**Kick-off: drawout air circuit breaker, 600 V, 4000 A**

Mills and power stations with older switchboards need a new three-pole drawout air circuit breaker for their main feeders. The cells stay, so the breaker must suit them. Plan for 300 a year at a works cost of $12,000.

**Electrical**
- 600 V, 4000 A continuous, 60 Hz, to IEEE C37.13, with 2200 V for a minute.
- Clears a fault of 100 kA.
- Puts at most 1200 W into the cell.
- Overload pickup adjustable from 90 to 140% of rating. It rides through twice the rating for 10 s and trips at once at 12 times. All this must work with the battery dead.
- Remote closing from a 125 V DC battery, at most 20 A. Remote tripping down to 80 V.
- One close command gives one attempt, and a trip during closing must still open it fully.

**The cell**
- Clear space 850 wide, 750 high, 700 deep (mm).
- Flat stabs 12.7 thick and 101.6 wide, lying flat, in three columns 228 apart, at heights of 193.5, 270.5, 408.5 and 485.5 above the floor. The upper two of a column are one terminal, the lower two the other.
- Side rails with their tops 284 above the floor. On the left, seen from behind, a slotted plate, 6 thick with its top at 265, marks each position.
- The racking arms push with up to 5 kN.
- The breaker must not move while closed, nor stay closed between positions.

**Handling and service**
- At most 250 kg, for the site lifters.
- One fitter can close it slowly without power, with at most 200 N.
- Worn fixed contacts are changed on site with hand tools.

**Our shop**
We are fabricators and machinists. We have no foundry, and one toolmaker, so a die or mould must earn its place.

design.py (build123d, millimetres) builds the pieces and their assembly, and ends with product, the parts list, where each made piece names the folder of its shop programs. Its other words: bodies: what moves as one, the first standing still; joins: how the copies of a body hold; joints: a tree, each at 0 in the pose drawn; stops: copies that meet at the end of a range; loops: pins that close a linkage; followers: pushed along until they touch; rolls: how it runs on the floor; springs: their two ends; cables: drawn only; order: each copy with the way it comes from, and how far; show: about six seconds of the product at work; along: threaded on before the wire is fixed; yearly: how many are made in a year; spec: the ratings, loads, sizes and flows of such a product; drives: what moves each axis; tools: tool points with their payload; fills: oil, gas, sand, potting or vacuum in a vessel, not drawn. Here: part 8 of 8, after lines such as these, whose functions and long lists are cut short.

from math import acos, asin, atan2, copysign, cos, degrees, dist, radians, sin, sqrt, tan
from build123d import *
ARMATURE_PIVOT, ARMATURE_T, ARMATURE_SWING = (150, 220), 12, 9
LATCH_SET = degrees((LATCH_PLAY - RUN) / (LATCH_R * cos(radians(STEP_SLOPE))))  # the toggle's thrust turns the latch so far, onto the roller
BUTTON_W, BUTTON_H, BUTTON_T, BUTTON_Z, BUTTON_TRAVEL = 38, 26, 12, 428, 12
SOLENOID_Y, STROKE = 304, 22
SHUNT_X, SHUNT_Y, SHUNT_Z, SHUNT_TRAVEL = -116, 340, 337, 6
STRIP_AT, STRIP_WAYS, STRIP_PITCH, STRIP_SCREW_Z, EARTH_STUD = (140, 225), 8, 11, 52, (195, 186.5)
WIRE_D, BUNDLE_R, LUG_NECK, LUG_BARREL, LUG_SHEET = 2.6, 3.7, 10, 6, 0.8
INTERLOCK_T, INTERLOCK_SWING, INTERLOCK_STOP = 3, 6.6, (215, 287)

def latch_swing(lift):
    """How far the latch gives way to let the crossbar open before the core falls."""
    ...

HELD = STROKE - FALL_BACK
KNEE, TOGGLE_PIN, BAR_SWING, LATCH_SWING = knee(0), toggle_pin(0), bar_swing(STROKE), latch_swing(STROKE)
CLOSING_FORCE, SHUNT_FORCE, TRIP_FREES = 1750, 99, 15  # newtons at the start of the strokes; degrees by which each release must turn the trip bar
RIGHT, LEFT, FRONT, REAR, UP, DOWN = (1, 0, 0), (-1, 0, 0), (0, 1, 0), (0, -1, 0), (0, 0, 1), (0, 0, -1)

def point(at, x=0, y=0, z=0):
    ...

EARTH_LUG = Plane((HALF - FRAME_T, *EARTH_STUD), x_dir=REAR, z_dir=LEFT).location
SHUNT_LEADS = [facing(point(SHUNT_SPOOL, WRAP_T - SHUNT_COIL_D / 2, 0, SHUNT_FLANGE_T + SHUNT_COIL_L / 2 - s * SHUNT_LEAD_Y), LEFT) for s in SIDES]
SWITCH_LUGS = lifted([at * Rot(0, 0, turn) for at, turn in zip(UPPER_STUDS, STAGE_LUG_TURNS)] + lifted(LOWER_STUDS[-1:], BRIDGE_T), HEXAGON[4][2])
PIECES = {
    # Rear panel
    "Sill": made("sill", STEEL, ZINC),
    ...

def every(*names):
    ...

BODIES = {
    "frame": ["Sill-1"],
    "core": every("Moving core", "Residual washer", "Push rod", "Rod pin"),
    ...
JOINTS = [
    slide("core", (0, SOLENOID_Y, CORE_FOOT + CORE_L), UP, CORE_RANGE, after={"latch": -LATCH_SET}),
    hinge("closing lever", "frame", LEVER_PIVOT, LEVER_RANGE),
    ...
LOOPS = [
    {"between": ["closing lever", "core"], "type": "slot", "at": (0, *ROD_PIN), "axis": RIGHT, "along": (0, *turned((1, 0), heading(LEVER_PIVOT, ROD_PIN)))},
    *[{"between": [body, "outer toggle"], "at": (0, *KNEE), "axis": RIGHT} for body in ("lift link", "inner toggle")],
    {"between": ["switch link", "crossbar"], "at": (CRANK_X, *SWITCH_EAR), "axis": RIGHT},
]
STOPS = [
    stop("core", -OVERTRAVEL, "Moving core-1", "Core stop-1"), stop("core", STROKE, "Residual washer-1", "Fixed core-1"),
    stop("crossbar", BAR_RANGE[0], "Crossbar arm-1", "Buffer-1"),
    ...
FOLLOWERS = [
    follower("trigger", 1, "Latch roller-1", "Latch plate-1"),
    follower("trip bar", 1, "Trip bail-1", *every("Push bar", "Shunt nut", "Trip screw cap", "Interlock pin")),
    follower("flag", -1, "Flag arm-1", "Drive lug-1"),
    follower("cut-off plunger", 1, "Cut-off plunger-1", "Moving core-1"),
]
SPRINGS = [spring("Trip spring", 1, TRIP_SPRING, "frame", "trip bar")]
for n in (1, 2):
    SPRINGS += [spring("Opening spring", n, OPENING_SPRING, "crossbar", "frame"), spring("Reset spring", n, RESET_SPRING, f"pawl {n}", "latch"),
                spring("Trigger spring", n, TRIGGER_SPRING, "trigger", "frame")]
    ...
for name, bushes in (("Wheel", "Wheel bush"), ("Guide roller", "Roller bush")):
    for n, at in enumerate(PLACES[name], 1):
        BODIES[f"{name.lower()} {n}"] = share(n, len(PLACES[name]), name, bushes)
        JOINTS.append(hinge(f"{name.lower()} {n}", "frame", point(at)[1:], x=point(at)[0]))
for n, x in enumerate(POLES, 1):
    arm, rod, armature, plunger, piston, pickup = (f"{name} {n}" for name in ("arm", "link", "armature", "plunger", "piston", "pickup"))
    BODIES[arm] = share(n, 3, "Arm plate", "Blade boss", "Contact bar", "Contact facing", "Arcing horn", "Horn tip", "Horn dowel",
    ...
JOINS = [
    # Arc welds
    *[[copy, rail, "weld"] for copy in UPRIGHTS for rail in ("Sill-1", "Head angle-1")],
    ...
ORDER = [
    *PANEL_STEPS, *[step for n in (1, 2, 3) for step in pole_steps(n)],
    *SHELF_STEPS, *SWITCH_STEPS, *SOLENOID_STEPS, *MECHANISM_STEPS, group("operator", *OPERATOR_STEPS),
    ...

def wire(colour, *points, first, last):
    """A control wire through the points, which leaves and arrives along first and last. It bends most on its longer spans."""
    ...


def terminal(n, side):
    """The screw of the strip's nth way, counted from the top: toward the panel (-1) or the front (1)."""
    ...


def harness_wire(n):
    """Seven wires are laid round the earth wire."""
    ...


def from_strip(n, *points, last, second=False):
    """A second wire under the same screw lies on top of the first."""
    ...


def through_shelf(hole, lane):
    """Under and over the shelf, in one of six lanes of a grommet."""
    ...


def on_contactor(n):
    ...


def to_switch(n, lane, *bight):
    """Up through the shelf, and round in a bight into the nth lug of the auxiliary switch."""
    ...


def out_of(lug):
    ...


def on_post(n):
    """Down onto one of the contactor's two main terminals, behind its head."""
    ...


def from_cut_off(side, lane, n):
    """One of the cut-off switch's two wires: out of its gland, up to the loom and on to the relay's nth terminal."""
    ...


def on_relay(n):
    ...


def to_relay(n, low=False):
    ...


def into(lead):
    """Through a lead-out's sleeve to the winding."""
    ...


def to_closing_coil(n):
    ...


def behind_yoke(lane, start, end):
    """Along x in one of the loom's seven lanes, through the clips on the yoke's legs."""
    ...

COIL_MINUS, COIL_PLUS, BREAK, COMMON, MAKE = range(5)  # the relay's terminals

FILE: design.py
CABLES = [
    *[harness_wire(n) for n in range(1, STRIP_WAYS + 1)],
    from_strip(1, (280, 240, 258), (214, 282, 240), *on_post(1), last=DOWN),
    wire("black", *on_post(0)[::-1], (148, 290, 234), (146, 254, 238), *behind_yoke(5, 128, 70), *to_closing_coil(1), first=UP, last=FRONT),
    from_strip(2, (290, 216, 246), *behind_yoke(4, 250, 30), *to_closing_coil(0), last=FRONT, second=True),
    from_strip(3, (292, 224, 242), *behind_yoke(0, 250, -122), *to_relay(COMMON), last=DOWN),
    wire("dark orange", *to_relay(BREAK)[::-1], *behind_yoke(6, -128, 140), (168, 252, 238), on_contactor(0), first=UP, last=DOWN),
    from_strip(2, (270, 242, 252), (208, 268, 242), on_contactor(1), last=DOWN),
    from_cut_off(-1, 5, COMMON),
    from_cut_off(1, 4, COIL_PLUS),
    wire("dark orange", on_relay(MAKE), point(Pos(on_relay(BREAK)), 5, 12, 16), on_relay(COIL_PLUS), first=UP, last=DOWN),
    wire("black", on_contactor(1), (178, 256, 244), *behind_yoke(3, 140, -140), *to_relay(COIL_MINUS), first=UP, last=DOWN),
    from_strip(4, (280, 240, 238), (194, 282, 256), *to_switch(1, 2, (165, 275, 316), (150, 288, 324)), last=-out_of(SWITCH_LUGS[1])),
    wire("dark blue", *to_switch(0, 4, (160, 267, 319), (131, 286, 322))[::-1], (156, 254, 256), *behind_yoke(1, 130, -128), (-156, 278, 260), *through_shelf(1, 0), *into(SHUNT_LEADS[1]),
         first=out_of(SWITCH_LUGS[0]), last=RIGHT),
    from_strip(5, (294, 228, 232), *behind_yoke(2, 250, -134), (-166, 274, 262), *through_shelf(1, 3), *into(SHUNT_LEADS[0]), last=RIGHT),
    from_strip(1, (278, 232, 268), (196, 266, 262), *to_switch(4, 0, (186, 268, 325), (200, 281, 318)), last=LEFT, second=True),
    from_strip(6, (284, 238, 228), (195, 260, 254), *to_switch(2, 5, (169, 262, 342), (163, 278, 361)), last=-out_of(SWITCH_LUGS[2])),
    from_strip(7, (288, 248, 220), (198, 274, 252), *to_switch(3, 1, (172, 263, 344), (171, 276, 366)), last=DOWN),
    wire("dark green", terminal(8, 1), point(EARTH_LUG, LUG_NECK + LUG_BARREL, 0, 2), first=FRONT, last=FRONT),
]

product = {
    "name": "Three-pole drawout air circuit breaker, 600 V, 4000 A",
    "yearly": 300,
    "pieces": PIECES,
    "bodies": BODIES,
    "joins": JOINS,
    "joints": JOINTS,
    "loops": LOOPS,
    "stops": STOPS,
    "followers": FOLLOWERS,
    "springs": SPRINGS,
    "cables": CABLES,
    "fills": [{"in": copy, "of": "silicone oil", "litres": 0.005} for copy in every("Dashpot")],  # 1000 cSt
    "drives": [
        {"joint": "core", "by": ["Closing coil-1", "Moving core-1"], "rated": CLOSING_FORCE, "peak": 5000, "speed": 150, "brake": False},
        {"joint": "shunt trip", "by": ["Shunt coil-1", "Shunt plunger-1"], "rated": SHUNT_FORCE, "peak": 190, "speed": 200, "brake": False},
    ],
    "rolls": {"along": FRONT, "wheels": [[f"wheel {n}", f"Wheel-{n}"] for n in (1, 2, 3, 4)]},
    "order": ORDER,
    "show": [
        {"move": {"interlock": INTERLOCK_SWING}, "seconds": 0.4},
        {"move": {"roll": -120}, "seconds": 1},
        {"move": {"interlock": 0}, "seconds": 0.4},
        {"move": {"core": STROKE, "latch": -LATCH_SET}, "seconds": 1},
        {"move": {"core": HELD, "latch": -LATCH_SET}, "seconds": 0.2},
        {"move": {"shunt trip": SHUNT_TRAVEL}, "seconds": 0.6},
        {"move": {"core": HELD, "latch": -latch_swing(HELD)}, "seconds": 0.6},
        {"move": {"core": 0, "latch": 0}, "seconds": 0.9},
        {"move": {"shunt trip": 0}, "seconds": 0.3},
        {"move": {"trip button": BUTTON_TRAVEL}, "seconds": 0.3},
        {"move": {"trip button": 0}, "seconds": 0.3},
        *[{"move": {f"armature {n}": swing for n in (1, 2, 3)}, "seconds": 0.3} for swing in (ARMATURE_SWING, 0)],
    ],
    "spec": {"grams": 200000, "volts": 600, "amps": 4000, "hz": 60, "ka": 100, "watts_lost": 900, "cooling": "AN", "ip": "IP00",
             "mates": [["Harness lug-1", "lug M6"]],
             "work": [{"drive": "core", "by": "motor", "out": "crossbar", "travel": BAR_SWING, "rated": CLOSING_FORCE},
                      {"drive": "shunt trip", "by": "motor", "out": "trip bar", "travel": TRIP_FREES, "rated": SHUNT_FORCE},
                      {"drive": "trip button", "by": "finger", "out": "trip bar", "travel": TRIP_FREES},
                      {"drive": "interlock", "by": "hand", "out": "trip bar", "travel": TRIP_FREES}],
             "swap": {"pull": FRONT, "grip": "Shelf-1", "release": "interlock", "live": False, "tools": True}},
}
